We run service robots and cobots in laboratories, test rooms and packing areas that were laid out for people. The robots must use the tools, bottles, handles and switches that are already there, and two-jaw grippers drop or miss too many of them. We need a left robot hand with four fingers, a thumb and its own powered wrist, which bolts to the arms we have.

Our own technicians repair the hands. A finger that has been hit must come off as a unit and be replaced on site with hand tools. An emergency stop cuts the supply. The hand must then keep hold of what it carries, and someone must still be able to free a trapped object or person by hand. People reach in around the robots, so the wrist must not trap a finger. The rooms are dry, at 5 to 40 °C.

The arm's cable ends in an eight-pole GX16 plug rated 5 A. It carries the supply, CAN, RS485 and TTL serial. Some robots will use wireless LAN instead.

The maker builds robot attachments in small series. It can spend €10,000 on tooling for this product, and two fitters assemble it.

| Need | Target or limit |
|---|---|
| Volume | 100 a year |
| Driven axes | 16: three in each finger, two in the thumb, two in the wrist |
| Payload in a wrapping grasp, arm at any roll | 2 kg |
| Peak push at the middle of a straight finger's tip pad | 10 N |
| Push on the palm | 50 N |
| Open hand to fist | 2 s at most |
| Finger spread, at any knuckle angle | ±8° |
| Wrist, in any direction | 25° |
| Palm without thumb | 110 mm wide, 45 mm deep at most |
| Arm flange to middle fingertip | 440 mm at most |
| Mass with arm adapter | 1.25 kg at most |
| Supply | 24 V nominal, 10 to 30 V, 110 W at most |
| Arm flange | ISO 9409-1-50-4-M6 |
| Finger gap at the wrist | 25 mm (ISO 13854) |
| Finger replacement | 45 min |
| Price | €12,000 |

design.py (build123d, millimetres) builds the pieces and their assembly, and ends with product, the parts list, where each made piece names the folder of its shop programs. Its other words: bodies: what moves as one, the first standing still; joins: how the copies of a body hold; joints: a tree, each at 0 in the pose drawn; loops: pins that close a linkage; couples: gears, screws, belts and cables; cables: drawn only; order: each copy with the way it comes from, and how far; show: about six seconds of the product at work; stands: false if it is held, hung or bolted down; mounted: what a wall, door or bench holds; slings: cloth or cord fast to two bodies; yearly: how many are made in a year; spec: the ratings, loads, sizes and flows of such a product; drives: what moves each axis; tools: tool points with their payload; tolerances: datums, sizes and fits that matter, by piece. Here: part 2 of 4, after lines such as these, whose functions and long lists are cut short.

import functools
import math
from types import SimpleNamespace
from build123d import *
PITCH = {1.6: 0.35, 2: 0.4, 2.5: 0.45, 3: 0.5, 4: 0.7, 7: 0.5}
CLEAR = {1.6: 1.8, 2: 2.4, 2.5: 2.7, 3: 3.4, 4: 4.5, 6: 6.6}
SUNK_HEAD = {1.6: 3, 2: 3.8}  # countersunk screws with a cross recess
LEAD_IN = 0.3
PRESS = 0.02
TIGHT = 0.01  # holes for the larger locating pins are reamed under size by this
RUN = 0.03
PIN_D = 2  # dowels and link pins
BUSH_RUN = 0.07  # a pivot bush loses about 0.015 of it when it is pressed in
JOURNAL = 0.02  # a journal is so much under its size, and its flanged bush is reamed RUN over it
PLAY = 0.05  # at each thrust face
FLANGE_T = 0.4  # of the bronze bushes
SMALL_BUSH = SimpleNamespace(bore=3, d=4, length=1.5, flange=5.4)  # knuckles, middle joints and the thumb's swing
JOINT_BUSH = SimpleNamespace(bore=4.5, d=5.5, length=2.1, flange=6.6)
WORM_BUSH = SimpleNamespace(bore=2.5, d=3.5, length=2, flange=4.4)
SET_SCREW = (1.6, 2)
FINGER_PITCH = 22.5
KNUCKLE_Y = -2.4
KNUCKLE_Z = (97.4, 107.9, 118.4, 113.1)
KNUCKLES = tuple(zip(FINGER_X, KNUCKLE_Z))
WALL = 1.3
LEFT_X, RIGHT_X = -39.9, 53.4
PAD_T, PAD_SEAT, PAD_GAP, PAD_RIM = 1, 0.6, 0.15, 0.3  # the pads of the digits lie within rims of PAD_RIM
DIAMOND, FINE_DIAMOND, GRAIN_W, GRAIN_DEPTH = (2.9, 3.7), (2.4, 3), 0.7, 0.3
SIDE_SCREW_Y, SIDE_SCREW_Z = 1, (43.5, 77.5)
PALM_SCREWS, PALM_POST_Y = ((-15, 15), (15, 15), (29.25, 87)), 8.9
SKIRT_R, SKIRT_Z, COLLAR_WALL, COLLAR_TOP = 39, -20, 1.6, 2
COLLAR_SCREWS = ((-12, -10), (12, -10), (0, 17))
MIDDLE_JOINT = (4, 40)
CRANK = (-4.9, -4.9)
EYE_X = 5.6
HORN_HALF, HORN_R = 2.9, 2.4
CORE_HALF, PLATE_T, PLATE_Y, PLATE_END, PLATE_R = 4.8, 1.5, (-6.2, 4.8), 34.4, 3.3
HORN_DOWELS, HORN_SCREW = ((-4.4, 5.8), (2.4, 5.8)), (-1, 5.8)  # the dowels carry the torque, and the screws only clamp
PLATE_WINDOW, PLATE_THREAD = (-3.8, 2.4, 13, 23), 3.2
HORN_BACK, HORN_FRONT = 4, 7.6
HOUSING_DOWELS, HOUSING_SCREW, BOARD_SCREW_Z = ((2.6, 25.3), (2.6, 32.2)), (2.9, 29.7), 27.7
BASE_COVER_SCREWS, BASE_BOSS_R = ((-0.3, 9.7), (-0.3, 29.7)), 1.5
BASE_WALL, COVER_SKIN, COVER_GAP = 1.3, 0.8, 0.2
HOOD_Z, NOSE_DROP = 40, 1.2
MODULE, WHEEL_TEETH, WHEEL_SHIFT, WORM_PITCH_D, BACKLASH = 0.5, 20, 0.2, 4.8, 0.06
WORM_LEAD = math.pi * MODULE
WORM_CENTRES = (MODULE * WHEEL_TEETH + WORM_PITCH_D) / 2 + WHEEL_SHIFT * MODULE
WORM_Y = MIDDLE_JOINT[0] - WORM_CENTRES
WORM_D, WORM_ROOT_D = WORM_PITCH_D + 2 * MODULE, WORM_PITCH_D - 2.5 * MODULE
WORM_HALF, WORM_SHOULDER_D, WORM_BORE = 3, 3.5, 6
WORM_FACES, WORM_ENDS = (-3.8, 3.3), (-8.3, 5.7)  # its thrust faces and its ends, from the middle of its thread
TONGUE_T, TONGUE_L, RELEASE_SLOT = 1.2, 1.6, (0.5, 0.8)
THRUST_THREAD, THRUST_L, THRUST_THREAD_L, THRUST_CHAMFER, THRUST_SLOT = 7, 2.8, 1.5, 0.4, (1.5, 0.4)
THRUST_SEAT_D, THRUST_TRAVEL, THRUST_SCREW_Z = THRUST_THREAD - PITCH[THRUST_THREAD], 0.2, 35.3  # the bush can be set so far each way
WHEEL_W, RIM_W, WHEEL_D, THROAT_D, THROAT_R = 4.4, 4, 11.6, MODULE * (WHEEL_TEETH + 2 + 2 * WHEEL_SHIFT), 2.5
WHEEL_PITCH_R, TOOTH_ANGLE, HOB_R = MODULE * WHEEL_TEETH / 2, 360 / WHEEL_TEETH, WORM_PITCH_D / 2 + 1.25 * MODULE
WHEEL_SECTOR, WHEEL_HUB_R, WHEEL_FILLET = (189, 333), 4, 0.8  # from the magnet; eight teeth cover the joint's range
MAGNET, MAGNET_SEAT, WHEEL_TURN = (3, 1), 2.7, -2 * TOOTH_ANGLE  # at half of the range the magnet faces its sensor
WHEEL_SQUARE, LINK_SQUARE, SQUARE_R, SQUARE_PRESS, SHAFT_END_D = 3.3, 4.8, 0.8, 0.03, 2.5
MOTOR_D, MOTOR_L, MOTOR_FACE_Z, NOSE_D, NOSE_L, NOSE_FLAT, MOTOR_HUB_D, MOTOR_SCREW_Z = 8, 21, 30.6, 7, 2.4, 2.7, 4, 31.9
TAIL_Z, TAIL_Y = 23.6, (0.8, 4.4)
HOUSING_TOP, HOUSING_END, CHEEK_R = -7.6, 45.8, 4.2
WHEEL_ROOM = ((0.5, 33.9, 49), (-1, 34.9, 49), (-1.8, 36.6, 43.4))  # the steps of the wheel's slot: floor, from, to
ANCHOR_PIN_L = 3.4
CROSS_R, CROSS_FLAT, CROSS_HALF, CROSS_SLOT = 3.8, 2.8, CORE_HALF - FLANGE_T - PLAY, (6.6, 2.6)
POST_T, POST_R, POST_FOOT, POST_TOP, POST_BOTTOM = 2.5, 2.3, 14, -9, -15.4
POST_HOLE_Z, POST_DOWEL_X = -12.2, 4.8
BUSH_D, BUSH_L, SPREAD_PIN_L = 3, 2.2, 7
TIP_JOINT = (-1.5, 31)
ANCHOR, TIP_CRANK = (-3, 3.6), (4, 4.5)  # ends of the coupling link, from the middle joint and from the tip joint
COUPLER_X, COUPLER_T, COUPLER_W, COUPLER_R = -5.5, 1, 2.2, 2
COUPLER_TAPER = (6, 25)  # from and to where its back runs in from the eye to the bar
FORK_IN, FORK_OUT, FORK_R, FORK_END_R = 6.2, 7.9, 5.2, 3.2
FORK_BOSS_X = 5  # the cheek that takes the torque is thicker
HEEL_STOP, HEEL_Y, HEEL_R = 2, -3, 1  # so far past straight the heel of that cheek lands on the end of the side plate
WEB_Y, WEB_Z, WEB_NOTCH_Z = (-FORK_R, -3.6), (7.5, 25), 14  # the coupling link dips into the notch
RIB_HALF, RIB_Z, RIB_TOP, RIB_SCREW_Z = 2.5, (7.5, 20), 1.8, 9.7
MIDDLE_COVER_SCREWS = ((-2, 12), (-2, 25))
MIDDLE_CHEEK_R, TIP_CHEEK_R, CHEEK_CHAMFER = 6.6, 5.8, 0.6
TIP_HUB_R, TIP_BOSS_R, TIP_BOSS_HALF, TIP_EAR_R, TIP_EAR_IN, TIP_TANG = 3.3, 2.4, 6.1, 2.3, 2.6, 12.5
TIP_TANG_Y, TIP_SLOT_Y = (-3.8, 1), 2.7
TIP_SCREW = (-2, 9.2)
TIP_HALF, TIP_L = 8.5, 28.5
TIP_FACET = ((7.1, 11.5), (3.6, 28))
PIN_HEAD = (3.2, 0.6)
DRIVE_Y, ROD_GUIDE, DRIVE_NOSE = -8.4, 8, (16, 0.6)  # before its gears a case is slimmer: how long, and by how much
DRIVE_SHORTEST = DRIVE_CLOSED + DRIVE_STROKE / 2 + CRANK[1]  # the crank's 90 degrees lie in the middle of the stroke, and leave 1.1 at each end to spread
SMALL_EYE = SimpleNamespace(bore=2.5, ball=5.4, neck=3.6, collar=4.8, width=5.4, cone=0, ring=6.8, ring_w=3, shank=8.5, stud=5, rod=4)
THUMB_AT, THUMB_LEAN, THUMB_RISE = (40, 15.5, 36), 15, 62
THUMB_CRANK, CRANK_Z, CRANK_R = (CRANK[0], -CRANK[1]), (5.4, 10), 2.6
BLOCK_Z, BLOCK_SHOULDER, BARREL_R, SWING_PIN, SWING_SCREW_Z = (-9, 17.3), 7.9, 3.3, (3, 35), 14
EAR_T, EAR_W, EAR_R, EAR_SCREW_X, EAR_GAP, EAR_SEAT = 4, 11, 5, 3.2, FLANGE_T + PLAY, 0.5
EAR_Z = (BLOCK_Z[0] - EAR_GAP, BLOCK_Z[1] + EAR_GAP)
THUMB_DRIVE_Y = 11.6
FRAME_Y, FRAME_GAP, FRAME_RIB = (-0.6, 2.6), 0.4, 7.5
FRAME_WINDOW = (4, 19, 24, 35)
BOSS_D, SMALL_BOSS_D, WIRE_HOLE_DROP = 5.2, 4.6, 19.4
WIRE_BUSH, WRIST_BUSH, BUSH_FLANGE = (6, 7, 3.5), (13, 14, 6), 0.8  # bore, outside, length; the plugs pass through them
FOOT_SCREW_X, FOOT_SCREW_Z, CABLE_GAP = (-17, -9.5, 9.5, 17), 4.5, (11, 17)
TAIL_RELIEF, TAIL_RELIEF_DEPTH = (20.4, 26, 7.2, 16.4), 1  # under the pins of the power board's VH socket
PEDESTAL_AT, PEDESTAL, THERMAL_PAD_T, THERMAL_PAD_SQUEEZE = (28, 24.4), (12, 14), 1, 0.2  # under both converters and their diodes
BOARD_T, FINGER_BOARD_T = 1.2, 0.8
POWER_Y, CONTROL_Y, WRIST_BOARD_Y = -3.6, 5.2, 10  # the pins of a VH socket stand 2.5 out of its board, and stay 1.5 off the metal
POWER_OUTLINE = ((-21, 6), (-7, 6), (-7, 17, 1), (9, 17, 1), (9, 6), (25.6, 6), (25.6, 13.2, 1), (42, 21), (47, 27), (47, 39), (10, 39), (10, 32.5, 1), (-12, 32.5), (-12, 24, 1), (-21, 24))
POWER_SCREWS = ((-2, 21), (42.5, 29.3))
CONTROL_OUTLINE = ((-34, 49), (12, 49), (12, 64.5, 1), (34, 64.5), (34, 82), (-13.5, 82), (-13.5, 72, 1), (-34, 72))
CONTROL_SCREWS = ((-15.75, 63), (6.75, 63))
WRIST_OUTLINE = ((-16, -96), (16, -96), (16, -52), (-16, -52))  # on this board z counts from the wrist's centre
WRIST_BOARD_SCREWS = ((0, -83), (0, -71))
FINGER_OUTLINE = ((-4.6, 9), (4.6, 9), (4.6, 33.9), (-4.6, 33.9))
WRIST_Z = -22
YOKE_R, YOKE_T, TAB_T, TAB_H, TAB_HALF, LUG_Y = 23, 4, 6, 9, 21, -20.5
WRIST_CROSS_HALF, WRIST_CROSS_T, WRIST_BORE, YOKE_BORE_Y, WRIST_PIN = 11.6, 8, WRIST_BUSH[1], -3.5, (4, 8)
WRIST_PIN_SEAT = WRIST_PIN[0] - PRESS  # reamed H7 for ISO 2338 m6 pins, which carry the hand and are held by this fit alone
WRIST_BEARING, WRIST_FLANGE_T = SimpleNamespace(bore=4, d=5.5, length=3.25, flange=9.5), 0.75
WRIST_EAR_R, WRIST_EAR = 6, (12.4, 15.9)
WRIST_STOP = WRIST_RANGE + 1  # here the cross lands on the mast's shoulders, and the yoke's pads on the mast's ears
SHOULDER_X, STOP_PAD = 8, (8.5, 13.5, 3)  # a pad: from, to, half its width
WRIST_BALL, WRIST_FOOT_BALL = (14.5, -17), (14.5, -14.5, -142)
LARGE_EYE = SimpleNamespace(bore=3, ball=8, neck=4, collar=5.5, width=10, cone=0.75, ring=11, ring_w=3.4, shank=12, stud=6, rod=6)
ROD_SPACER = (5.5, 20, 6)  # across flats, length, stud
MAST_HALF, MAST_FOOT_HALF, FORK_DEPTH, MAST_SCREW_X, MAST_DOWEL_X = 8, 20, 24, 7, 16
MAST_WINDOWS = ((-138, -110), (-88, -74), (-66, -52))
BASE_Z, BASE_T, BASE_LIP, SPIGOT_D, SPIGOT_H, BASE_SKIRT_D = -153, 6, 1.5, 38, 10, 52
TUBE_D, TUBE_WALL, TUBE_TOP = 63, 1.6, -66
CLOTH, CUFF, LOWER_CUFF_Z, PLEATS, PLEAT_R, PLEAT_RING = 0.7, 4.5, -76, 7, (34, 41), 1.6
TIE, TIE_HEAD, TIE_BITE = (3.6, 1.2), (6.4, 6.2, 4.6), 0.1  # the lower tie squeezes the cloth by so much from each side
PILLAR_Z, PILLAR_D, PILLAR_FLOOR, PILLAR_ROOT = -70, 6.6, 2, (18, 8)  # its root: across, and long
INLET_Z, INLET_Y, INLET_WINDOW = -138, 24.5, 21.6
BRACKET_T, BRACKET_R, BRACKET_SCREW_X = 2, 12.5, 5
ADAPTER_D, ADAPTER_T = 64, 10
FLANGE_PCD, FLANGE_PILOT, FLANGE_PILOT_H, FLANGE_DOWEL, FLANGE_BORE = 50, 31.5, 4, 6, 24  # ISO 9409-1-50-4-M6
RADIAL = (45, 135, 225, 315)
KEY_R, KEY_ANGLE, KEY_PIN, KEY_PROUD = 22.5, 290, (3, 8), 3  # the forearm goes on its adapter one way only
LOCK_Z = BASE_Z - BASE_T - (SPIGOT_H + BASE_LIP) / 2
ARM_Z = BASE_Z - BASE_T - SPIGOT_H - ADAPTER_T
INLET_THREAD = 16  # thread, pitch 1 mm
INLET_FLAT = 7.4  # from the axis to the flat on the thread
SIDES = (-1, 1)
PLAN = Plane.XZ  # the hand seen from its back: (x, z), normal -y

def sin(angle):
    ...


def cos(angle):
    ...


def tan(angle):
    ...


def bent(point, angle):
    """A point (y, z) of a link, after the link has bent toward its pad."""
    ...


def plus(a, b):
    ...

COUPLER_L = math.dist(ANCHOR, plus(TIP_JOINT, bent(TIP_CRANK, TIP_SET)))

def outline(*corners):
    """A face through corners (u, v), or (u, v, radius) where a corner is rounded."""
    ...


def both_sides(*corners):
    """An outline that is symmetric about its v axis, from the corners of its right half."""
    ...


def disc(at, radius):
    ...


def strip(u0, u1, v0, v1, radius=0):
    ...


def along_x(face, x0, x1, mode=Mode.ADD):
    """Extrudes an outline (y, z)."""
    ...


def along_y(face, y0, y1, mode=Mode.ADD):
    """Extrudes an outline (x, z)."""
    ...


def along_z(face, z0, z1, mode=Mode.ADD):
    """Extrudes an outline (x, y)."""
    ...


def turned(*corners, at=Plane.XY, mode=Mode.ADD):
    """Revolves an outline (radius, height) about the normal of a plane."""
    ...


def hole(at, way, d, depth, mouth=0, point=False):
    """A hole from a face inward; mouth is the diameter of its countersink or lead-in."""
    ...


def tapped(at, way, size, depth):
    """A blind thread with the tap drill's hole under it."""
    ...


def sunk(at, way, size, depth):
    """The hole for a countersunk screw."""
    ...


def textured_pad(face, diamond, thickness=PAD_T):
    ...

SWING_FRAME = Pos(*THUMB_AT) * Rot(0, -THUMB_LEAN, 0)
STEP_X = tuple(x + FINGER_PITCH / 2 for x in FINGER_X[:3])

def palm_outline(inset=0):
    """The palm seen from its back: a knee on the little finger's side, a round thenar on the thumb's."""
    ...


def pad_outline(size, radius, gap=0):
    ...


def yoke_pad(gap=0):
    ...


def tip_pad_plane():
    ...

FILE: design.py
def make_fingertip():
    """Solid, with a knuckle that rolls under the middle cover and a seat for its pad, which runs to the end."""
    rows = ((-TIP_CHEEK_R, TIP_HALF, -7, 7.4, 3.5, 5), (2, TIP_HALF, -7, 7.4, 3.5, 5), (12, TIP_HALF, -6.2, 7.4, 3.5, 4.5), (TIP_L - 2.5, TIP_HALF - 0.1, -4.6, 7.4, 3, 3.5),
            (TIP_L - 0.8, TIP_HALF - 0.6, -3.8, 6, 3, 3.5), (TIP_L, TIP_HALF - 1.8, -2.4, 4, 2.5, 2.5))
    with BuildPart() as tip:
        loft([Plane.XY.offset(z) * both_sides((half, palm, r_palm), (half, back, r_back)) for z, half, back, palm, r_back, r_palm in rows], ruled=True)
        split(bisect_by=tip_pad_plane().offset(PAD_RIM), keep=Keep.BOTTOM)
        extrude(tip_pad_plane() * tip_pad_outline(PAD_GAP, 2), PAD_T, mode=Mode.SUBTRACT)
        with BuildSketch(Plane.YZ) as side_view:
            add(outline((-10, 2.4), (-TIP_CHEEK_R + 0.4, 1), (0, 0), (2, 1.5), (8, 9.5), (8, 40), (-10, 40)))
            add(disc((0, 0), TIP_CHEEK_R - 0.3) & strip(-10, -2, -10, 10))
        extrude(amount=TIP_HALF, both=True, mode=Mode.INTERSECT)
        for side in SIDES:
            along_x(disc((0, 0), TIP_CHEEK_R + 0.4), *sorted((side * (FORK_IN - COVER_GAP), side * 10)), Mode.SUBTRACT)
            along_x(strip(-TIP_BOSS_R - COVER_GAP, TIP_BOSS_R + COVER_GAP, -10, TIP_BOSS_R + COVER_GAP), *sorted((side * CORE_HALF, side * FORK_IN)), Mode.SUBTRACT)
            along_x(strip(0, 10, -10, TIP_CRANK[1] + TIP_EAR_R + 0.9), *sorted((side * (TIP_EAR_IN - COVER_GAP), side * (CORE_HALF + COVER_GAP))), Mode.SUBTRACT)
            sunk((side * TIP_HALF, *TIP_SCREW), (-side, 0, 0), 1.6, TIP_HALF - CORE_HALF)
        along_x(strip(0, 10, -10, TIP_CRANK[1] + COUPLER_R + 0.4), COUPLER_X - 1.5, -CORE_HALF, Mode.SUBTRACT)  # room for the coupling link
        along_x(tip_socket(), -CORE_HALF - 0.05, CORE_HALF + 0.05, Mode.SUBTRACT)
    return tip.part


def tip_socket():
    back, palm, floor, end = TIP_TANG_Y[0] - 0.1, TIP_TANG_Y[1] + 0.1, TIP_SLOT_Y + 0.1, TIP_TANG + 0.1
    return outline((back, -10), (floor, -10), (floor, 7.6), (palm, 9.6), (palm, end), (back, end))


def tip_pad_outline(gap=0, beyond=0):
    half = math.dist(*TIP_FACET) / 2
    return both_sides((6.2 + gap, -half - gap, 5.5 + gap), (7.4 + gap, half + beyond, 0.8))


def make_tip_pad():
    return textured_pad(tip_pad_outline(), FINE_DIAMOND)


# ---------------------------------------------------------------- skeleton of the digits

def across(at, d, half):
    """A hole along x through a piece that is 2 x half wide, with a lead-in at both ends."""
    for side in SIDES:
        hole((side * half, *at), (-side, 0, 0), d, half, mouth=d + LEAD_IN)


def plate_holes(dowels, screw):
    """What holds a block between the side plates."""
    for at in dowels:
        across(at, PIN_D, CORE_HALF)
    along_x(disc(screw, (1.6 - PITCH[1.6]) / 2), -CORE_HALF, CORE_HALF, Mode.SUBTRACT)
    for side in SIDES:
        hole((side * CORE_HALF, *screw), (-side, 0, 0), 1.6, PLATE_THREAD)


def side_plate_outline():
    top, bottom = PLATE_Y
    return outline((-PLATE_R, -PLATE_R, PLATE_R), (-PLATE_R, 0.6, 1), (top, 3.6, 2), (top, PLATE_END, 2), (bottom, PLATE_END, 1.5), (bottom, 3.4, 3), (PLATE_R, 1, 2), (PLATE_R, -PLATE_R, PLATE_R))


def make_side_plate():
    half = PLATE_T / 2
    with BuildPart() as plate:
        along_x(side_plate_outline(), -half, half)
        along_x(strip(*PLATE_WINDOW, 2), -half, half, Mode.SUBTRACT)
        for places, d in ((((0, 0),), SMALL_BUSH.d), (HORN_DOWELS + HOUSING_DOWELS, PIN_D + RUN), ((HORN_SCREW, HOUSING_SCREW), CLEAR[1.6]), (BASE_COVER_SCREWS, 1.6)):
            for at in places:
                along_x(disc(at, d / 2), -half, half, Mode.SUBTRACT)
    return plate.part


def mount_corners():
    """The block that the side plates hold at the rear of a base link."""
    return (PLATE_Y[0], HORN_BACK), (PLATE_Y[0], HORN_FRONT, 1.6), (PLATE_Y[1] - 0.6, HORN_FRONT, 1), (PLATE_Y[1] - 0.6, HORN_BACK, 1)


def make_horn():
    """The crank on which both rod ends of a finger push."""
    top = CRANK[0] - HORN_R
    with BuildPart() as horn:
        along_x(outline(*mount_corners()), -CORE_HALF, CORE_HALF)
        with BuildSketch(Plane.YZ):
            add(outline((top, CRANK[1]), (top, -2, 4), (PLATE_Y[0], 2.5, 4), (PLATE_Y[0], HORN_BACK), (0, HORN_BACK), (0, 0), (CRANK[0] + HORN_R, -2), (CRANK[0] + HORN_R, CRANK[1])))
            add(disc(CRANK, HORN_R))
            Circle(HORN_BACK, mode=Mode.SUBTRACT)
        extrude(amount=HORN_HALF, both=True)
        along_x(disc(CRANK, SMALL_EYE.bore / 2), -HORN_HALF, HORN_HALF, Mode.SUBTRACT)
        plate_holes(HORN_DOWELS, HORN_SCREW)
    return horn.part


def make_knuckle_cross():
    """Its trunnions run in the side plates' bushes; a pivot bush in each cheek carries it on the spread pin."""
    r, end = (SMALL_BUSH.bore - JOURNAL) / 2, CORE_HALF + PLATE_T
    with BuildPart() as cross:
        for side in SIDES:
            turned((0, 0), (CROSS_R, 0), (CROSS_R, CROSS_HALF), (r, CROSS_HALF), (r, end - 0.2), (r - 0.2, end), (0, end), at=Plane((0, 0, 0), z_dir=(side, 0, 0)))
        Box(2 * end, 2 * CROSS_R, 2 * CROSS_FLAT, mode=Mode.INTERSECT)
        along_z(pad_outline(CROSS_SLOT, 0.8), -CROSS_FLAT, CROSS_FLAT, Mode.SUBTRACT)
        along_y(disc((0, 0), BUSH_D / 2), -CROSS_R, CROSS_R, Mode.SUBTRACT)
    return cross.part


def post_outline():
    return both_sides((POST_FOOT / 2, POST_BOTTOM, 1), (POST_FOOT / 2, POST_TOP, 1), (POST_R, POST_TOP, 2), (POST_R, POST_R, POST_R))


def make_knuckle_post():
    half = POST_T / 2
    with BuildPart() as post:
        along_y(post_outline(), -half, half)
        along_y(disc((0, 0), PIN_D / 2), -half, half, Mode.SUBTRACT)
        for x, d in ((-POST_DOWEL_X, PIN_D + RUN), (0, CLEAR[2.5]), (POST_DOWEL_X, PIN_D + RUN)):
            along_y(disc((x, POST_HOLE_Z), d / 2), -half, half, Mode.SUBTRACT)
    return post.part


def make_pivot_bush():
    r, bore = (BUSH_D + PRESS) / 2, (PIN_D + BUSH_RUN) / 2
    with BuildPart() as bush:
        turned((bore, 0), (r, 0), (r, BUSH_L - 0.15), (r - 0.15, BUSH_L), (bore, BUSH_L))
    return bush.part


def make_spread_pin():
    """It is pressed into the post, and the cross's two bushes run on its ends."""
    return dowel(PIN_D + PRESS, SPREAD_PIN_L)


def plain_bush(size, flange_t=FLANGE_T, press=PRESS):
    """Its flange stands on z = 0."""
    bore, r, end = (size.bore + RUN) / 2, (size.d + press) / 2, -size.length
    with BuildPart() as bush:
        turned((bore, flange_t), (size.flange / 2, flange_t), (size.flange / 2, 0), (r, 0), (r, end + 0.15), (r - 0.15, end), (bore, end))
    return bush.part


def make_flanged_bush():
    return plain_bush(SMALL_BUSH)


def make_joint_bush():
    return plain_bush(JOINT_BUSH)


def make_worm_bush():
    return plain_bush(WORM_BUSH)


def make_thrust_bush():
    """Its face on z = 0 takes the worm's thrust in a grip. It sets the end float: screwed in until it touches, backed off a tenth of a turn, and locked by a set screw on its pilot."""
    bore, r, pilot = (WORM_BUSH.bore + RUN) / 2, THRUST_THREAD / 2, (THRUST_SEAT_D - RUN) / 2
    with BuildPart() as bush:
        turned((bore, 0), (pilot - THRUST_CHAMFER, 0), (pilot, -THRUST_CHAMFER), (pilot, THRUST_THREAD_L - THRUST_L), (r, THRUST_THREAD_L - THRUST_L), (r, -THRUST_L), (bore, -THRUST_L))
        along_z(pad_outline((THRUST_SLOT[0], 2 * THRUST_THREAD), 0), -THRUST_L, THRUST_SLOT[1] - THRUST_L, Mode.SUBTRACT)
    return bush.part


THRUST_FACE_Z = MIDDLE_JOINT[1] + WORM_FACES[0] - PLAY / 2
WORM_BUSH_Z = MIDDLE_JOINT[1] + WORM_FACES[1] + PLAY / 2 + FLANGE_T
WORM_BORES = ((NOSE_D + RUN, MOTOR_FACE_Z + NOSE_L + 0.1), (THRUST_THREAD, THRUST_FACE_Z - THRUST_L + THRUST_THREAD_L + 2 * THRUST_TRAVEL), (THRUST_SEAT_D, THRUST_FACE_Z + 2 * THRUST_TRAVEL),
              (WORM_BORE, WORM_BUSH_Z), (WORM_BUSH.d, HOUSING_END))  # diameter, and the z where it ends
ANCHOR_AT = plus(MIDDLE_JOINT, ANCHOR)
SLOT_HALF, SLOT_R = WHEEL_W / 2 + PLAY + FLANGE_T, 1.3


def housing_outline():
    y, z = MIDDLE_JOINT
    return outline((TAIL_Y[0], TAIL_Z, 0.8), (TAIL_Y[1], TAIL_Z, 0.8), (TAIL_Y[1], z - CHEEK_R - 0.4, 1.6), (y + CHEEK_R, z - CHEEK_R + 1.4, 2.5), (y + CHEEK_R, z + 2.4, CHEEK_R),
                   (y - 2, HOUSING_END, 2), (HOUSING_TOP + NOSE_DROP, HOUSING_END), (HOUSING_TOP, HOOD_Z), (HOUSING_TOP, MOTOR_FACE_Z), (TAIL_Y[0], MOTOR_FACE_Z))


def make_gear_housing():
    """Holds the gearmotor, both bushes of the worm and both of the middle joint."""
    y, z = MIDDLE_JOINT
    with BuildPart() as housing:
        along_x(housing_outline(), -CORE_HALF, CORE_HALF)
        for floor, z0, z1 in WHEEL_ROOM:
            along_y(strip(-SLOT_HALF, SLOT_HALF, z0, z1, SLOT_R), floor, y + CHEEK_R, Mode.SUBTRACT)
        for d, end in WORM_BORES:
            hole((0, WORM_Y, MOTOR_FACE_Z), (0, 0, 1), d, end - MOTOR_FACE_Z)
        for side, bush in zip(SIDES, (SMALL_BUSH, JOINT_BUSH)):
            hole((side * CORE_HALF, y, z), (-side, 0, 0), bush.d, CORE_HALF)
        hole((-CORE_HALF, *ANCHOR_AT), (1, 0, 0), PIN_D, CORE_HALF - SLOT_HALF)
        for screw_z in (MOTOR_SCREW_Z, THRUST_SCREW_Z):
            hole((CORE_HALF, WORM_Y, screw_z), (-1, 0, 0), SET_SCREW[0], CORE_HALF)
        plate_holes(HOUSING_DOWELS, HOUSING_SCREW)
        hole((0, TAIL_Y[1], BOARD_SCREW_Z), (0, -1, 0), 1.6, TAIL_Y[1] - TAIL_Y[0])
    return housing.part


def make_worm():
    """One start, right hand. Its tongue enters the gearmotor's hub; a screwdriver in the slot of its nose opens the finger without power."""
    tip, root, shoulder, r = WORM_D / 2, WORM_ROOT_D / 2, WORM_SHOULDER_D / 2, (WORM_BUSH.bore - JOURNAL) / 2
    (rear_face, front_face), (rear, front) = WORM_FACES, WORM_ENDS
    gap = lambda r: WORM_LEAD / 4 + (r - WORM_PITCH_D / 2) * tan(20)
    groove = Solid.sweep(Plane.YZ * outline((root, -gap(root)), (tip + 0.1, -gap(tip + 0.1)), (tip + 0.1, gap(tip + 0.1)), (root, gap(root))),
                         Rot(0, 0, 90) * Edge.make_helix(WORM_LEAD, WORM_LEAD, WORM_PITCH_D / 2), is_frenet=True)
    with BuildPart() as worm:
        turned((0, rear), (r - 0.15, rear), (r, rear + 0.15), (r, rear_face), (shoulder, rear_face), (shoulder, -WORM_HALF), (tip, -WORM_HALF),
               (tip, WORM_HALF), (shoulder, WORM_HALF), (shoulder, front_face), (r, front_face), (r, front - 0.15), (r - 0.15, front), (0, front))
        for turn in range(-3, 3):
            add(Pos(0, 0, turn * WORM_LEAD) * groove, mode=Mode.SUBTRACT)
        for side in SIDES:
            along_z(strip(*sorted((side * TONGUE_T / 2, side * tip)), -tip, tip), rear, rear + TONGUE_L, Mode.SUBTRACT)
        along_z(pad_outline((RELEASE_SLOT[0], WORM_D), 0), front - RELEASE_SLOT[1], front, Mode.SUBTRACT)
    return worm.part


def square(across_flats, radius=0):
    return pad_outline((across_flats, across_flats), radius)


def wheel_outline():
    """The hub, and the sector that has teeth."""
    first, last = WHEEL_SECTOR
    with BuildSketch(mode=Mode.PRIVATE) as shape:
        Circle(WHEEL_HUB_R)
        add(outline((0, 0), *((WHEEL_D * cos(a), WHEEL_D * sin(a)) for a in (first, (first + last) / 2, last))))
        fillet([v for v in shape.vertices() if abs(v.Y) > 0.1 and math.hypot(v.X, v.Y) < WHEEL_D / 2], WHEEL_FILLET)
    return shape.face()


def tooth_gap(off):
    """What a hob of the worm's size leaves free of the wheel, in a plane so far off the worm's axis. The gap looks along +x."""
    top, pitch_line = math.sqrt(HOB_R ** 2 - off ** 2), WORM_CENTRES - WHEEL_PITCH_R

    def flank(side, high):
        r = math.hypot(off, high)
        along = side * ((WORM_LEAD / 2 + BACKLASH) / 2 - (r - WORM_PITCH_D / 2) * tan(20)) + WORM_LEAD * math.atan2(off, high) / math.tau
        slope = -side * tan(20) * high / r - WORM_LEAD * off / r ** 2 / math.tau
        touches = (pitch_line - high) / slope  # where the flank's normal meets the pitch point
        return Vector(WORM_CENTRES - high, touches, off).rotate(Axis.Z, math.degrees((along - touches) / WHEEL_PITCH_R))

    flanks = [[flank(side, top + (WORM_ROOT_D / 2 - top) * k / 4) for k in range(5)] for side in SIDES]
    roots = [Vector(f[0].X, f[0].Y).normalized() * (WORM_CENTRES - top) + (0, 0, off) for f in flanks]
    return Face(Wire([*map(Edge.make_spline, flanks), *(Edge.make_line(f[0], root) for f, root in zip(flanks, roots)), Edge.make_line(*roots), Edge.make_line(*(f[-1] for f in flanks))]))


def make_worm_wheel():
    """A throated bronze sector, whose hollow flanks bear on the worm along lines. It runs in grease, and its plain hub carries the joint's magnet."""
    half, (first, last) = WHEEL_W / 2, WHEEL_SECTOR
    gap = loft([tooth_gap(k * half / 3) for k in range(-3, 4)])
    with BuildPart() as wheel:
        Cylinder(WHEEL_D / 2, RIM_W)
        Torus(THROAT_D / 2 + THROAT_R, THROAT_R, mode=Mode.SUBTRACT)
        for k in range(round((last - first) / TOOTH_ANGLE) + 1):
            add(Rot(0, 0, first + k * TOOTH_ANGLE) * gap, mode=Mode.SUBTRACT)
        along_z(wheel_outline(), -half, half, Mode.INTERSECT)
        Cylinder(WHEEL_HUB_R, WHEEL_W)
        along_z(square(WHEEL_SQUARE), -half, half, Mode.SUBTRACT)
        along_x(disc((0, 0), (MAGNET[0] + 0.1) / 2), MAGNET_SEAT, WHEEL_D, Mode.SUBTRACT)
    return wheel.part


SHAFT_HEAD_D = 6


def shaft_squares():
    """The wheel's square and the link's, each with the z from and to which it runs."""
    return (Rot(0, 0, WHEEL_TURN) * square(WHEEL_SQUARE + SQUARE_PRESS), -WHEEL_W / 2, WHEEL_W / 2), (square(LINK_SQUARE + SQUARE_PRESS), FORK_BOSS_X, FORK_OUT)


def make_joint_shaft():
    """Each step slides through the holes before its own. It is pressed dry into wheel and middle link until both shoulders seat, while a slotted shim backs the gear housing."""
    end, small, large, head = (SHAFT_END_D + PRESS) / 2, (SMALL_BUSH.bore - JOURNAL) / 2, (JOINT_BUSH.bore - JOURNAL) / 2, SHAFT_HEAD_D / 2
    with BuildPart() as shaft:
        turned((0, -FORK_OUT), (end - LEAD_IN, -FORK_OUT), (end, LEAD_IN - FORK_OUT), (end, -FORK_IN), (small, -FORK_IN), (small, -WHEEL_W / 2), (large, LEAD_IN - WHEEL_W / 2),
               (large, FORK_BOSS_X), (head, FORK_BOSS_X + LEAD_IN), (head, FORK_OUT), (0, FORK_OUT))
        for section, z0, z1 in shaft_squares():
            along_z(disc((0, 0), SHAFT_HEAD_D) - section, z0, z1, Mode.SUBTRACT)
    return shaft.part


def heel_outline():
    """At the stop its sole lies flat on the side plate's end."""
    sole = lambda y: (y, (PLATE_END - MIDDLE_JOINT[1]) / cos(HEEL_STOP) - y * tan(HEEL_STOP))
    return outline((0, 0), (-FORK_R, 0), (*sole(-FORK_R), HEEL_R), sole(HEEL_Y), (0, -FORK_R))


def make_middle_link():
    """A channel: two cheeks, a web on its back and a rib for the palm cover's screw. The thick cheek has a heel, the end stop of the straight joint."""
    (y, z), end = TIP_JOINT, TIP_JOINT[1] + FORK_END_R
    with BuildPart() as link:
        along_x(outline((-FORK_R, -FORK_R, FORK_R), (WEB_Y[0], WEB_Z[1] + 1, 3), (y - FORK_END_R, z - 1.5, 3), (y - FORK_END_R, end, FORK_END_R),
                        (y + FORK_END_R, end, FORK_END_R), (y + FORK_END_R, z - 2), (RIB_TOP, z - 4), (RIB_TOP, 6, 3), (FORK_R, 2, FORK_R - 1), (FORK_R, -FORK_R, FORK_R)), -FORK_OUT, FORK_OUT)
        along_x(heel_outline(), FORK_BOSS_X, FORK_OUT)
        channel = outline((-FORK_IN, -10), (FORK_BOSS_X, -10), (FORK_BOSS_X, FORK_R), (FORK_IN, WEB_Z[0], 2), (FORK_IN, 40), (-FORK_IN, 40))
        along_y(channel - strip(-RIB_HALF, RIB_HALF, *RIB_Z, 1), WEB_Y[1], 10, Mode.SUBTRACT)
        notch = (-RIB_HALF, WEB_Z[0], 1), (-RIB_HALF, WEB_NOTCH_Z, 1.6), (-FORK_IN, WEB_NOTCH_Z, 1.6)
        for room in (outline((-FORK_IN, -10), (FORK_BOSS_X, -10), (FORK_BOSS_X, WEB_Z[0], 1.6), *notch), strip(-FORK_IN, FORK_IN, WEB_Z[1], 40, 1.6)):
            along_y(room, -10, WEB_Y[1], Mode.SUBTRACT)
        hole((-FORK_OUT, 0, 0), (1, 0, 0), SHAFT_END_D, FORK_OUT - FORK_IN)
        along_x(square(LINK_SQUARE, SQUARE_R), FORK_BOSS_X, FORK_OUT, Mode.SUBTRACT)
        across(TIP_JOINT, PIN_D, FORK_OUT)
        for side in SIDES:
            for at in MIDDLE_COVER_SCREWS:
                hole((side * FORK_OUT, *at), (-side, 0, 0), 1.6, FORK_OUT - FORK_IN)
        tapped((0, RIB_TOP, RIB_SCREW_Z), (0, -1, 0), 1.6, 4.2)
    return link.part


def make_tip_link():
    (y, z), (back, palm) = TIP_CRANK, TIP_TANG_Y
    with BuildPart() as link:
        along_x(outline((-TIP_HUB_R, -TIP_HUB_R, TIP_HUB_R), (-TIP_HUB_R, 2, 2), (back, 5, 2), (back, TIP_TANG, 1), (palm, TIP_TANG, 1), (palm, z + TIP_EAR_R, 1.6),
                        (y + TIP_EAR_R, z + TIP_EAR_R, TIP_EAR_R), (y + TIP_EAR_R, z - 1.2, TIP_EAR_R), (TIP_HUB_R, 1, 1.6), (TIP_HUB_R, -TIP_HUB_R, TIP_HUB_R)), -CORE_HALF, CORE_HALF)
        along_x(disc((0, 0), TIP_BOSS_R), -TIP_BOSS_HALF, TIP_BOSS_HALF)
        along_x(strip(TIP_SLOT_Y, 10, -10, TIP_TANG), -TIP_EAR_IN, TIP_EAR_IN, Mode.SUBTRACT)
        across((0, 0), BUSH_D, TIP_BOSS_HALF)
        across(TIP_CRANK, PIN_D, CORE_HALF)
        along_x(disc(TIP_SCREW, (1.6 - PITCH[1.6]) / 2), -CORE_HALF, CORE_HALF, Mode.SUBTRACT)
        for side in SIDES:
            hole((side * CORE_HALF, *TIP_SCREW), (-side, 0, 0), 1.6, PLATE_THREAD)
    return link.part


def coupler_outline():
    r, bar, (deep, slim) = COUPLER_R, COUPLER_W / 2, COUPLER_TAPER
    far_eye = (bar, COUPLER_L - 3, 2), (r, COUPLER_L - 1, r), (r, COUPLER_L + r, r)
    return outline((r, -r, r), (r, 1, r), (bar, 3, 2), *far_eye, *((-y, *rest) for y, *rest in reversed(far_eye)), (-bar, slim), (-r, deep), (-r, -r, r))


def make_coupling_link():
    """Its hollow side lands on the joint shaft, as the end stop of the bent joint; its back is deeper there."""
    half = COUPLER_T / 2
    with BuildPart() as link:
        along_x(coupler_outline(), -half, half)
        for z in (0, COUPLER_L):
            along_x(disc((0, z), (PIN_D + RUN) / 2), -half, half, Mode.SUBTRACT)
    return link.part


LINK_PIN_L = TIP_BOSS_HALF - TIP_EAR_IN


def make_link_pin():
    """It runs in the coupling link and is pressed into the tip link's ear."""
    (head, high), r, seat = PIN_HEAD, PIN_D / 2, TIP_BOSS_HALF - CORE_HALF
    with BuildPart() as pin:
        turned((0, -high), (head / 2, -high), (head / 2, 0), (r, 0), (r, seat), (r + PRESS / 2, seat), (r + PRESS / 2, LINK_PIN_L - 0.2), (r - 0.2, LINK_PIN_L), (0, LINK_PIN_L))
    return pin.part


def make_anchor_pin():
    """It runs in the coupling link's other end and is pressed into the gear housing."""
    r, seat = PIN_D / 2, TIP_BOSS_HALF - CORE_HALF
    with BuildPart() as pin:
        turned((0, 0), (r, 0), (r, seat), (r + PRESS / 2, seat), (r + PRESS / 2, ANCHOR_PIN_L - 0.2), (r - 0.2, ANCHOR_PIN_L), (0, ANCHOR_PIN_L))
    return pin.part


def upright(corner):
    """A corner (y, z) of the thumb's base link, seen from the swing axis."""
    return (*bent(corner[:2], -THUMB_RISE), *corner[2:])


def make_thumb_block():
    """Its pin slides in and is held by a set screw. It swings between the ears, and carries the thumb's side plates and the crank of the swing drive."""
    low, high = BLOCK_Z
    face = (BLOCK_SHOULDER * cos(THUMB_RISE) - HORN_FRONT) / sin(THUMB_RISE)
    with BuildPart() as block:
        along_x(outline((BARREL_R, low), (-BARREL_R, low), (-BARREL_R, low + 3, 2.6), upright(mount_corners()[1]), (face, BLOCK_SHOULDER), (BARREL_R, BLOCK_SHOULDER)), -CORE_HALF, CORE_HALF)
        with BuildSketch(Plane.XY.offset(CRANK_Z[0])):
            SlotCenterPoint(tuple(v / 2 for v in THUMB_CRANK), THUMB_CRANK, 2 * CRANK_R)
        extrude(amount=CRANK_Z[1] - CRANK_Z[0])
        along_z(disc((0, 0), BARREL_R), CRANK_Z[0], high)
        for z, way_in in ((low, 1), (high, -1)):
            hole((0, 0, z), (0, 0, way_in), SWING_PIN[0] + JOURNAL, (high - low) / 2, mouth=SWING_PIN[0] + 2 * LEAD_IN)
        hole((BARREL_R, 0, SWING_SCREW_Z), (-1, 0, 0), SET_SCREW[0], BARREL_R)
        hole((*THUMB_CRANK, CRANK_Z[1]), (0, 0, -1), SMALL_EYE.bore, CRANK_Z[1] - CRANK_Z[0])
        plate_holes(map(upright, HORN_DOWELS), upright(HORN_SCREW))
    return block.part


EAR_FOOT = FRAME_Y[1] - EAR_SEAT - THUMB_AT[1]


def make_thumb_ear():
    """The flange of its bush lies on z = 0."""
    with BuildPart() as ear:
        along_z(both_sides((EAR_W / 2, EAR_FOOT), (EAR_W / 2, EAR_FOOT + 5), (EAR_R, -1), (EAR_R, EAR_R, EAR_R)), -EAR_T, 0)
        hole((0, 0, 0), (0, 0, -1), SMALL_BUSH.d, EAR_T, mouth=SMALL_BUSH.d + LEAD_IN)
        for side in SIDES:
            tapped((side * EAR_SCREW_X, EAR_FOOT, -EAR_T / 2), (0, 1, 0), 2, 6)
    return ear.part


# ---------------------------------------------------------------- palm frame and boards

def on_frame(x, z):
    """The place (x, z) on the palm frame of a point in the thumb's swing frame."""
    at = (SWING_FRAME * Pos(x, 0, z)).position
    return at.X, at.Z


DRIVE_FEET = [(x + side * EYE_X, z + CRANK[1] - DRIVE_SHORTEST) for x, z in KNUCKLES for side in SIDES]
THUMB_DRIVE_Z = CRANK_Z[1] + SMALL_EYE.width / 2
THUMB_FOOT = on_frame(-THUMB_CRANK[1] - DRIVE_SHORTEST, THUMB_DRIVE_Z)
EAR_MIDDLES = (EAR_Z[0] - EAR_T / 2, EAR_Z[1] + EAR_T / 2)
EAR_SCREWS = [on_frame(side * EAR_SCREW_X, z) for z in EAR_MIDDLES for side in SIDES]
POST_PAD_Y = KNUCKLE_Y + POST_T / 2

PEDESTAL_Y = POWER_Y + THERMAL_PAD_T - THERMAL_PAD_SQUEEZE
DRIVE_BOSS_Y, THUMB_BOSS_Y = DRIVE_Y + SMALL_EYE.width / 2, THUMB_DRIVE_Y - SMALL_EYE.width / 2


def make_palm_frame():
    (back, front), (gap, gap_z) = FRAME_Y, CABLE_GAP
    tops = [z + POST_TOP for z in KNUCKLE_Z]
    steps = [corner for x, left, right in zip(STEP_X, tops, tops[1:]) for corner in ((x, left, 2.6), (x, right, 2.6))]
    with BuildPart() as frame:
        with BuildSketch(PLAN.offset(-back)):
            add(palm_outline(WALL + FRAME_GAP))
            add(outline((LEFT_X, 0), (LEFT_X, tops[0]), *steps, (RIGHT_X, tops[3]), (RIGHT_X, 0), (gap / 2, 0), (gap / 2, gap_z, 3), (-gap / 2, gap_z, 3), (-gap / 2, 0)), mode=Mode.INTERSECT)
            for z in SIDE_SCREW_Z:  # pads on which the back shell bears
                add(Pos((LEFT_X + RIGHT_X) / 2, z) * both_sides((43, -8), ((RIGHT_X - LEFT_X) / 2 - WALL, -3), ((RIGHT_X - LEFT_X) / 2 - WALL, 3), (43, 8)))
            for k, (x, z) in enumerate(KNUCKLES):  # windows behind the drives
                half = (FINGER_PITCH - FRAME_RIB) / 2
                add(strip(x - half + 3 * (k == 0), x + half - 3 * (k == 3), DRIVE_FEET[2 * k][1] + (15 if k == 3 else 6), z - WIRE_HOLE_DROP - 5, 3), mode=Mode.SUBTRACT)
            add(strip(*FRAME_WINDOW, 3), mode=Mode.SUBTRACT)
        extrude(amount=back - front)
        for x, z in KNUCKLES:
            along_y(strip(x - POST_FOOT / 2, x + POST_FOOT / 2, z + POST_BOTTOM, z + POST_TOP), POST_PAD_Y, back)
        for places, d, y in ((DRIVE_FEET, BOSS_D, DRIVE_BOSS_Y), (POWER_SCREWS, SMALL_BOSS_D, POWER_Y), ([THUMB_FOOT], BOSS_D, THUMB_BOSS_Y),
                             (CONTROL_SCREWS, SMALL_BOSS_D, CONTROL_Y), (PALM_SCREWS, SMALL_BOSS_D, PALM_POST_Y)):
            for at in places:
                along_y(disc(at, d / 2), *sorted((y, (back + front) / 2)))
        along_y(Pos(*PEDESTAL_AT) * pad_outline(PEDESTAL, 0), PEDESTAL_Y, back)  # it takes the power board's heat
        along_y(strip(*TAIL_RELIEF, 1.6), back, back + TAIL_RELIEF_DEPTH, Mode.SUBTRACT)
        for z in EAR_MIDDLES:  # seats of the thumb's ears
            along_y(Pos(*on_frame(0, z)) * Rot(0, 0, THUMB_LEAN) * pad_outline((EAR_W + 3.4, EAR_T + 0.05), 1.6), front - EAR_SEAT, front, Mode.SUBTRACT)
        for x, z in DRIVE_FEET:
            tapped((x, DRIVE_BOSS_Y, z), (0, 1, 0), 2.5, 5.2)
        tapped((THUMB_FOOT[0], THUMB_BOSS_Y, THUMB_FOOT[1]), (0, -1, 0), 2.5, 5.2)
        for x, z in PALM_SCREWS:
            tapped((x, PALM_POST_Y, z), (0, -1, 0), 2, 5)
        for places, y, way in ((POWER_SCREWS, POWER_Y, 1), (CONTROL_SCREWS, CONTROL_Y, -1)):
            for x, z in places:
                hole((x, y, z), (0, way, 0), 2, 7)
        for x, z in KNUCKLES:
            for dx, d in ((-POST_DOWEL_X, PIN_D), (0, 2.5), (POST_DOWEL_X, PIN_D)):  # dowel, M2.5, dowel
                hole((x + dx, POST_PAD_Y, z + POST_HOLE_Z), (0, 1, 0), d, 5)
            hole((x, front, z - WIRE_HOLE_DROP), (0, -1, 0), WIRE_BUSH[1], front - back, mouth=WIRE_BUSH[1] + LEAD_IN)
        for x, z in EAR_SCREWS:
            sunk((x, back, z), (0, 1, 0), 2, 5)
        for x in FOOT_SCREW_X:
            hole((x, back, FOOT_SCREW_Z), (0, 1, 0), CLEAR[3], 5)
        for z in SIDE_SCREW_Z:
            tapped((LEFT_X + WALL, SIDE_SCREW_Y, z), (1, 0, 0), 2, 4.4)
            tapped((RIGHT_X - WALL, SIDE_SCREW_Y, z), (-1, 0, 0), 2, 4.4)
    return frame.part


def facing_palm(places):
    """A board whose parts look toward +y has its own x against the hand's."""
    return [(-p[0], *p[1:]) for p in places]


def bare_board(corners, screws, thickness=BOARD_T, d=2.2):
    with BuildPart() as board:
        along_z(outline(*corners), 0, thickness)
        for x, y in screws:
            hole((x, y, 0), (0, 0, 1), d, thickness)
    return board.part


def make_power_board():
    return bare_board(POWER_OUTLINE, POWER_SCREWS)


def make_controller_board():
    return bare_board(facing_palm(CONTROL_OUTLINE), facing_palm(CONTROL_SCREWS))


def make_wrist_board():
    return bare_board(WRIST_OUTLINE, WRIST_BOARD_SCREWS)


def make_finger_board():
    return bare_board(FINGER_OUTLINE, [(0, BOARD_SCREW_Z)], FINGER_BOARD_T, CLEAR[1.6])


# ---------------------------------------------------------------- wrist and forearm

LUG_HALF = WRIST_BALL[0] - LARGE_EYE.width / 2
YOKE_Z = -COLLAR_TOP - YOKE_T
MAST_BOSS_Y = WRIST_FOOT_BALL[1] + LARGE_EYE.width / 2
SHOULDER_Z = WRIST_Z - (WRIST_CROSS_T / 2 + WRIST_EAR_R * sin(WRIST_STOP)) / cos(WRIST_STOP)
STOP_PAD_Z = WRIST_Z + WRIST_EAR[1] * sin(WRIST_STOP) + WRIST_EAR_R * cos(WRIST_STOP)


def yoke_ears():
    """Outlines (x, z) of the ear on the palm's side and of the lug on the back, each with the y from and to which it runs."""
    low = WRIST_Z - WRIST_EAR_R
    return ((both_sides((WRIST_EAR_R, low, WRIST_EAR_R), (WRIST_EAR_R, YOKE_Z)), *WRIST_EAR), (both_sides((4.5, low, 2), (LUG_HALF, WRIST_Z - 3), (LUG_HALF, YOKE_Z)), LUG_Y, -WRIST_EAR[0]))


def make_wrist_yoke():
    """A plate under the collar, with two tabs above for the palm frame, and two ears for the cross and two stop pads below."""
    with BuildPart() as yoke:
        along_z(disc((0, 0), YOKE_R), YOKE_Z, -COLLAR_TOP)
        along_z(yoke_pad(), -COLLAR_TOP, 0)
        for side in SIDES:
            along_z(strip(*sorted((side * CABLE_GAP[0] / 2, side * TAB_HALF)), FRAME_Y[1], FRAME_Y[1] + TAB_T, 1.5), 0, TAB_H)
            along_z(strip(*sorted(side * x for x in STOP_PAD[:2]), -STOP_PAD[2], STOP_PAD[2], 1), STOP_PAD_Z, YOKE_Z)
        for ear in yoke_ears():
            along_y(*ear)
        along_y(disc((0, WRIST_Z), WRIST_BEARING.d / 2), LUG_Y, WRIST_EAR[1], Mode.SUBTRACT)
        hole((0, YOKE_BORE_Y, YOKE_Z), (0, 0, 1), WRIST_BORE, -YOKE_Z)
        for x, y in COLLAR_SCREWS:
            hole((x, y, -COLLAR_TOP), (0, 0, -1), 2, YOKE_T)
        for x in FOOT_SCREW_X:
            hole((x, FRAME_Y[1], FOOT_SCREW_Z), (0, 1, 0), 3, TAB_T)
        along_x(disc((WRIST_BALL[1], WRIST_Z), LARGE_EYE.bore / 2), -LUG_HALF, LUG_HALF, Mode.SUBTRACT)
    return yoke.part


def make_wrist_cross():
    half = WRIST_CROSS_HALF
    with BuildPart() as cross:
        along_z(strip(-half, half, -half, half, 4), -WRIST_CROSS_T / 2, WRIST_CROSS_T / 2)
        for side in SIDES:
            hole((0, 0, side * WRIST_CROSS_T / 2), (0, 0, -side), WRIST_BORE, WRIST_CROSS_T / 2, mouth=WRIST_BORE + 2 * LEAD_IN)
        along_x(disc((0, 0), WRIST_PIN_SEAT / 2), -half, half, Mode.SUBTRACT)
        along_y(disc((0, 0), WRIST_PIN_SEAT / 2), -half, half, Mode.SUBTRACT)
    return cross.part


def make_forearm_mast():
    (inner, outer), r, fork, (ball_x, _, ball_z) = WRIST_EAR, WRIST_EAR_R, WRIST_Z - FORK_DEPTH, WRIST_FOOT_BALL
    with BuildPart() as mast:
        along_y(both_sides((MAST_FOOT_HALF, BASE_Z), (MAST_FOOT_HALF, ball_z + 6, 3), (MAST_HALF, ball_z + 14, 6), (MAST_HALF, fork - 12, 6), (outer, fork - 4, 6),
                           (outer, WRIST_Z + r), (inner, WRIST_Z + r), (inner, SHOULDER_Z, 1.6), (SHOULDER_X, SHOULDER_Z), (SHOULDER_X, fork, 4)), -r, r)
        along_x(both_sides((r, BASE_Z), (r, WRIST_Z + r, r)), -MAST_FOOT_HALF, MAST_FOOT_HALF, Mode.INTERSECT)
        for z0, z1 in MAST_WINDOWS:
            along_y(strip(-4, 4, z0, z1, 3.5), -r, r, Mode.SUBTRACT)
        along_x(disc((0, WRIST_Z), WRIST_BEARING.d / 2), -outer, outer, Mode.SUBTRACT)
        for side in SIDES:
            along_y(disc((side * ball_x, ball_z), 3.5), MAST_BOSS_Y, -r)
            tapped((side * ball_x, MAST_BOSS_Y, ball_z), (0, 1, 0), 3, 7)
            tapped((side * MAST_SCREW_X, 0, BASE_Z), (0, 0, 1), 4, 9)
            hole((side * MAST_DOWEL_X, 0, BASE_Z), (0, 0, 1), 3 + RUN, 5.5, point=True)
            tapped((0, side * r, PILLAR_Z), (0, -side, 0), 2, 5)
        for x, z in WRIST_BOARD_SCREWS:
            along_y(disc((x, WRIST_Z + z), SMALL_BOSS_D / 2), r, WRIST_BOARD_Y)
            tapped((x, WRIST_BOARD_Y, WRIST_Z + z), (0, -1, 0), 2, 5)
    return mast.part


def radial(r, z, angle):
    """A point on a round face, and the way inward from it."""
    return (r * cos(angle), r * sin(angle), z), (-cos(angle), -sin(angle), 0)


BASE_D, BRACKET_SCREW_Z = TUBE_D - 2 * TUBE_WALL - 0.2, BASE_Z - BASE_T / 2


def make_forearm_base():
    floor, bottom = BASE_Z - BASE_T, BASE_Z - BASE_T - SPIGOT_H
    with BuildPart() as base:
        turned((0, BASE_Z), (BASE_D / 2 - 0.5, BASE_Z), (BASE_D / 2, BASE_Z - 0.5), (BASE_D / 2, floor), (TUBE_D / 2, floor), (TUBE_D / 2, floor - BASE_LIP + 0.5), (TUBE_D / 2 - 0.5, floor - BASE_LIP),
               (BASE_SKIRT_D / 2, floor - BASE_LIP), (BASE_SKIRT_D / 2, bottom + 0.5), (BASE_SKIRT_D / 2 - 0.5, bottom), (SPIGOT_D / 2 + 0.5, bottom), (SPIGOT_D / 2, bottom + 0.5), (SPIGOT_D / 2, floor), (0, floor))
        for side in SIDES:
            hole((side * MAST_SCREW_X, 0, BASE_Z), (0, 0, -1), CLEAR[4], BASE_T)
            hole((side * MAST_DOWEL_X, 0, BASE_Z), (0, 0, -1), 3 - TIGHT, BASE_T)
            tapped((side * BRACKET_SCREW_X, INLET_Y, BRACKET_SCREW_Z), (0, -1, 0), 3, 7)
        along_z(strip(-TUBE_D, TUBE_D, INLET_Y, TUBE_D), floor, BASE_Z, Mode.SUBTRACT)  # a flat for the inlet's bracket
        hole(radial(KEY_R, bottom, KEY_ANGLE)[0], (0, 0, 1), KEY_PIN[0] + 0.1, KEY_PROUD + 1, point=True)
        for angle in RADIAL:
            tapped(*radial(BASE_D / 2, BASE_Z - BASE_T / 2, angle), 2, 5)
            hole(*radial(BASE_SKIRT_D / 2, LOCK_Z, angle + 45), CLEAR[3], 8, mouth=6.7)
    return base.part


def bracket_outline():
    return both_sides((BRACKET_R, BASE_Z - BASE_T, 1), (BRACKET_R, INLET_Z + BRACKET_R, BRACKET_R))


def inlet_hole():
    """Its flat keeps the socket from turning."""
    r = INLET_THREAD / 2 + 0.1
    return Pos(0, INLET_Z) * (disc((0, 0), r) & strip(-r - 1, r + 1, -INLET_FLAT - 0.1, r + 1))


def make_inlet_bracket():
    """The socket's nut is tightened on it before it is screwed to the base."""
    with BuildPart() as bracket:
        along_y(bracket_outline() - inlet_hole(), 0, BRACKET_T)
        for side in SIDES:
            hole((side * BRACKET_SCREW_X, 0, BRACKET_SCREW_Z), (0, 1, 0), CLEAR[3], BRACKET_T)
    return bracket.part


def make_arm_adapter():
    """Its underside is the tool side of ISO 9409-1-50-4-M6."""
    face, top, spigot, pilot = ARM_Z + ADAPTER_T, BASE_Z - BASE_T - 0.5, SPIGOT_D / 2 - 0.025, FLANGE_PILOT / 2 - 0.01
    with BuildPart() as adapter:
        turned((FLANGE_BORE / 2, top), (spigot - 0.5, top), (spigot, top - 0.5), (spigot, face), (ADAPTER_D / 2 - 0.5, face), (ADAPTER_D / 2, face - 0.5), (ADAPTER_D / 2, ARM_Z), (pilot, ARM_Z),
               (pilot, ARM_Z - FLANGE_PILOT_H + 0.5), (pilot - 0.5, ARM_Z - FLANGE_PILOT_H), (FLANGE_BORE / 2, ARM_Z - FLANGE_PILOT_H))
        for angle in RADIAL:
            at = radial(FLANGE_PCD / 2, face, angle)[0]
            hole(at, (0, 0, -1), CLEAR[6], ADAPTER_T)
            hole(at, (0, 0, -1), 11, 6.4)
            hole(*radial(SPIGOT_D / 2, LOCK_Z, angle + 45), 3, 8)
        hole((0, FLANGE_PCD / 2, face), (0, 0, -1), FLANGE_DOWEL, ADAPTER_T)
        hole(radial(KEY_R, face, KEY_ANGLE)[0], (0, 0, -1), KEY_PIN[0] - TIGHT, KEY_PIN[1] - KEY_PROUD + 1, point=True)
    return adapter.part


# ---------------------------------------------------------------- bought parts

def screw(d, length, head, high, style, drive="cross"):
    """style: a pan or cap head stands on z = 0; a countersunk one ends there."""
    r, top = d / 2, 0 if style == "sunk" else high
    heads = {"sunk": [(r, -(head - d) / 2), (head / 2, 0)], "pan": [(r, 0), (head / 2, 0), (head / 2, 0.4 * high), (0.3 * head, high)],
             "cap": [(r, 0), (head / 2, 0), (head / 2, high - 0.15), (head / 2 - 0.15, high)]}
    with BuildPart() as part:
        turned((0, -length), (0.8 * r, -length), (r, 0.2 * r - length), *heads[style], (0, top))
        if drive == "cross":
            wing = both_sides((0.1 * d, top - 0.42 * d), (0.52 * d, top))
            along_x(wing, -0.11 * d, 0.11 * d, Mode.SUBTRACT)
            along_y(wing, -0.11 * d, 0.11 * d, Mode.SUBTRACT)
        else:
            with BuildSketch(Plane.XY.offset(top)):
                RegularPolygon(drive / 2, 6, major_radius=False)
            extrude(amount=-0.4 * d, mode=Mode.SUBTRACT)
    return part.part


def sunk_screw(d, length):
    return screw(d, length, SUNK_HEAD[d], 0, "sunk")


def dowel(d, length):
    r, end = d / 2, d / 10
    with BuildPart() as pin:
        turned((0, 0), (r - end, 0), (r, end), (r, length - end), (r - end, length), (0, length))
    return pin.part


def make_set_screw():
    """Its top lies on z = 0."""
    d, length = SET_SCREW
    with BuildPart() as part:
        turned((0, -length), (d / 2 - 0.2, -length), (d / 2, 0.2 - length), (d / 2, 0), (0, 0))
        with BuildSketch():
            RegularPolygon(0.35, 6, major_radius=False)
        extrude(amount=-0.8, mode=Mode.SUBTRACT)
    return part.part


def make_bellows():
    """It closes the wrist from the collar's skirt to the forearm's tube. A wire ring is sewn into each inner fold, so that a finger cannot push the cloth in."""
    step = (SKIRT_Z - 1 - LOWER_CUFF_Z - 1) / (2 * PLEATS - 1)
    inside = [(SKIRT_R, SKIRT_Z + CUFF), (SKIRT_R, SKIRT_Z - 1), *((PLEAT_R[k % 2 == 0], SKIRT_Z - 1 - k * step) for k in range(1, 2 * PLEATS - 1)),
              (TUBE_D / 2 - TIE_BITE, LOWER_CUFF_Z + 1), (TUBE_D / 2 - TIE_BITE, LOWER_CUFF_Z - CUFF)]
    with BuildPart() as bellows:
        turned(*inside, *((r + CLOTH, z) for r, z in reversed(inside)))
        with Locations(*((0, 0, z) for r, z in inside if r == PLEAT_R[0])):
            Torus(PLEAT_R[0] + CLOTH / 2, PLEAT_RING / 2)
    return bellows.part


def cable_tie(r):
    """Drawn closed, with its tail cut off; its head looks toward +y."""
    (wide, thick), (long, head_w, high) = TIE, TIE_HEAD
    with BuildPart() as tie:
        along_z(disc((0, 0), r + thick) - disc((0, 0), r), -wide / 2, wide / 2)
        along_z(strip(-long / 2, long / 2, r + 0.1, r + high, 0.8), -head_w / 2, head_w / 2)
    return tie.part


def cable_bush(size):
    """Its flange stands on z = 0."""
    bore, outside, length = size
    with BuildPart() as bush:
        turned((bore / 2, BUSH_FLANGE, 0.4), (outside / 2 + 0.6, BUSH_FLANGE), (outside / 2 + 0.6, 0), (outside / 2 + PRESS, 0), (outside / 2 + PRESS, 0.2 - length), (outside / 2 - 0.2, -length), (bore / 2, -length))
    return bush.part


def make_thermal_pad():
    """Drawn at its free thickness; the power board squeezes it onto the frame's pedestal."""
    with BuildPart() as pad:
        along_z(pad_outline(PEDESTAL, 0), 0, THERMAL_PAD_T)
    return pad.part


def make_magnet():
    with BuildPart() as magnet:
        along_z(disc((0, 0), MAGNET[0] / 2), 0, MAGNET[1])
    return magnet.part


def make_gearmotor():
    """Its face lies on z = 0; a set screw bears on the flat of its nose."""
    r, hub = MOTOR_D / 2, MOTOR_HUB_D / 2 + 0.02
    with BuildPart() as motor:
        turned((0, -MOTOR_L), (r - 0.5, -MOTOR_L), (r, 0.5 - MOTOR_L), (r, -9.2), (r - 0.15, -9), (r, -8.8), (r, 0), (NOSE_D / 2, 0), (NOSE_D / 2, NOSE_L - LEAD_IN), (NOSE_D / 2 - LEAD_IN, NOSE_L),
               (hub, NOSE_L), (hub, -2), (0, -2))
        along_z(strip(NOSE_FLAT, r, -r, r), 0, NOSE_L, Mode.SUBTRACT)
    return motor.part


def make_gearmotor_shaft():
    """A hub with a slot for the worm's tongue."""
    with BuildPart() as shaft:
        along_z(disc((0, 0), MOTOR_HUB_D / 2), -1.95, NOSE_L)
        along_z(pad_outline((TONGUE_T + 0.1, 2 * MOTOR_HUB_D), 0), NOSE_L - TONGUE_L - 0.1, NOSE_L, Mode.SUBTRACT)
    return shaft.part


def eye_ring(eye, plane):
    """The race of a ball joint, added to the piece in hand."""
    half = eye.ring_w / 2
    turned((0, -half), (eye.ring / 2, -half, 0.45 * eye.ring_w), (eye.ring / 2, half, 0.45 * eye.ring_w), (0, half), at=plane)


def eye_ball(eye):
    """Its bore lies along z."""
    half, flare = eye.width / 2, eye.width / 2 - 0.55
    with BuildPart() as ball:
        Sphere(eye.ball / 2)
        Cylinder(eye.neck / 2, eye.width)
        for side in SIDES:
            turned((0, flare - eye.cone), (eye.collar / 2 - eye.cone, flare - eye.cone), *([(eye.collar / 2, flare)] if eye.cone else []), (eye.collar / 2, half), (0, half), at=Plane((0, 0, 0), z_dir=(0, 0, side)))
        Cylinder(eye.bore / 2 + 0.02, eye.width, mode=Mode.SUBTRACT)
    return ball.part


def rod_end(eye):
    """The ball's centre is the origin and its bore lies along x; the stud points to -z."""
    with BuildPart() as end:
        eye_ring(eye, Plane.YZ)
        along_z(disc((0, 0), eye.bore / 2), -eye.shank - eye.stud, -eye.ball / 2)
        with BuildSketch(Plane.XY.offset(-eye.shank)):
            RegularPolygon(eye.rod / 2, 6)
        extrude(amount=1)
        Sphere(eye.ball / 2 + 0.02, mode=Mode.SUBTRACT)
    return end.part


def make_rod_spacer():
    """Its tapped end lies on z = 0, and its stud points to -z."""
    (flats, length, stud), d = ROD_SPACER, LARGE_EYE.bore
    with BuildPart() as spacer:
        with BuildSketch():
            RegularPolygon(flats / 2, 6, major_radius=False)
        extrude(amount=-length)
        along_z(disc((0, 0), d / 2), -length - stud, -length)
        hole((0, 0, 0), (0, 0, -1), d, LARGE_EYE.stud + 1)
    return spacer.part
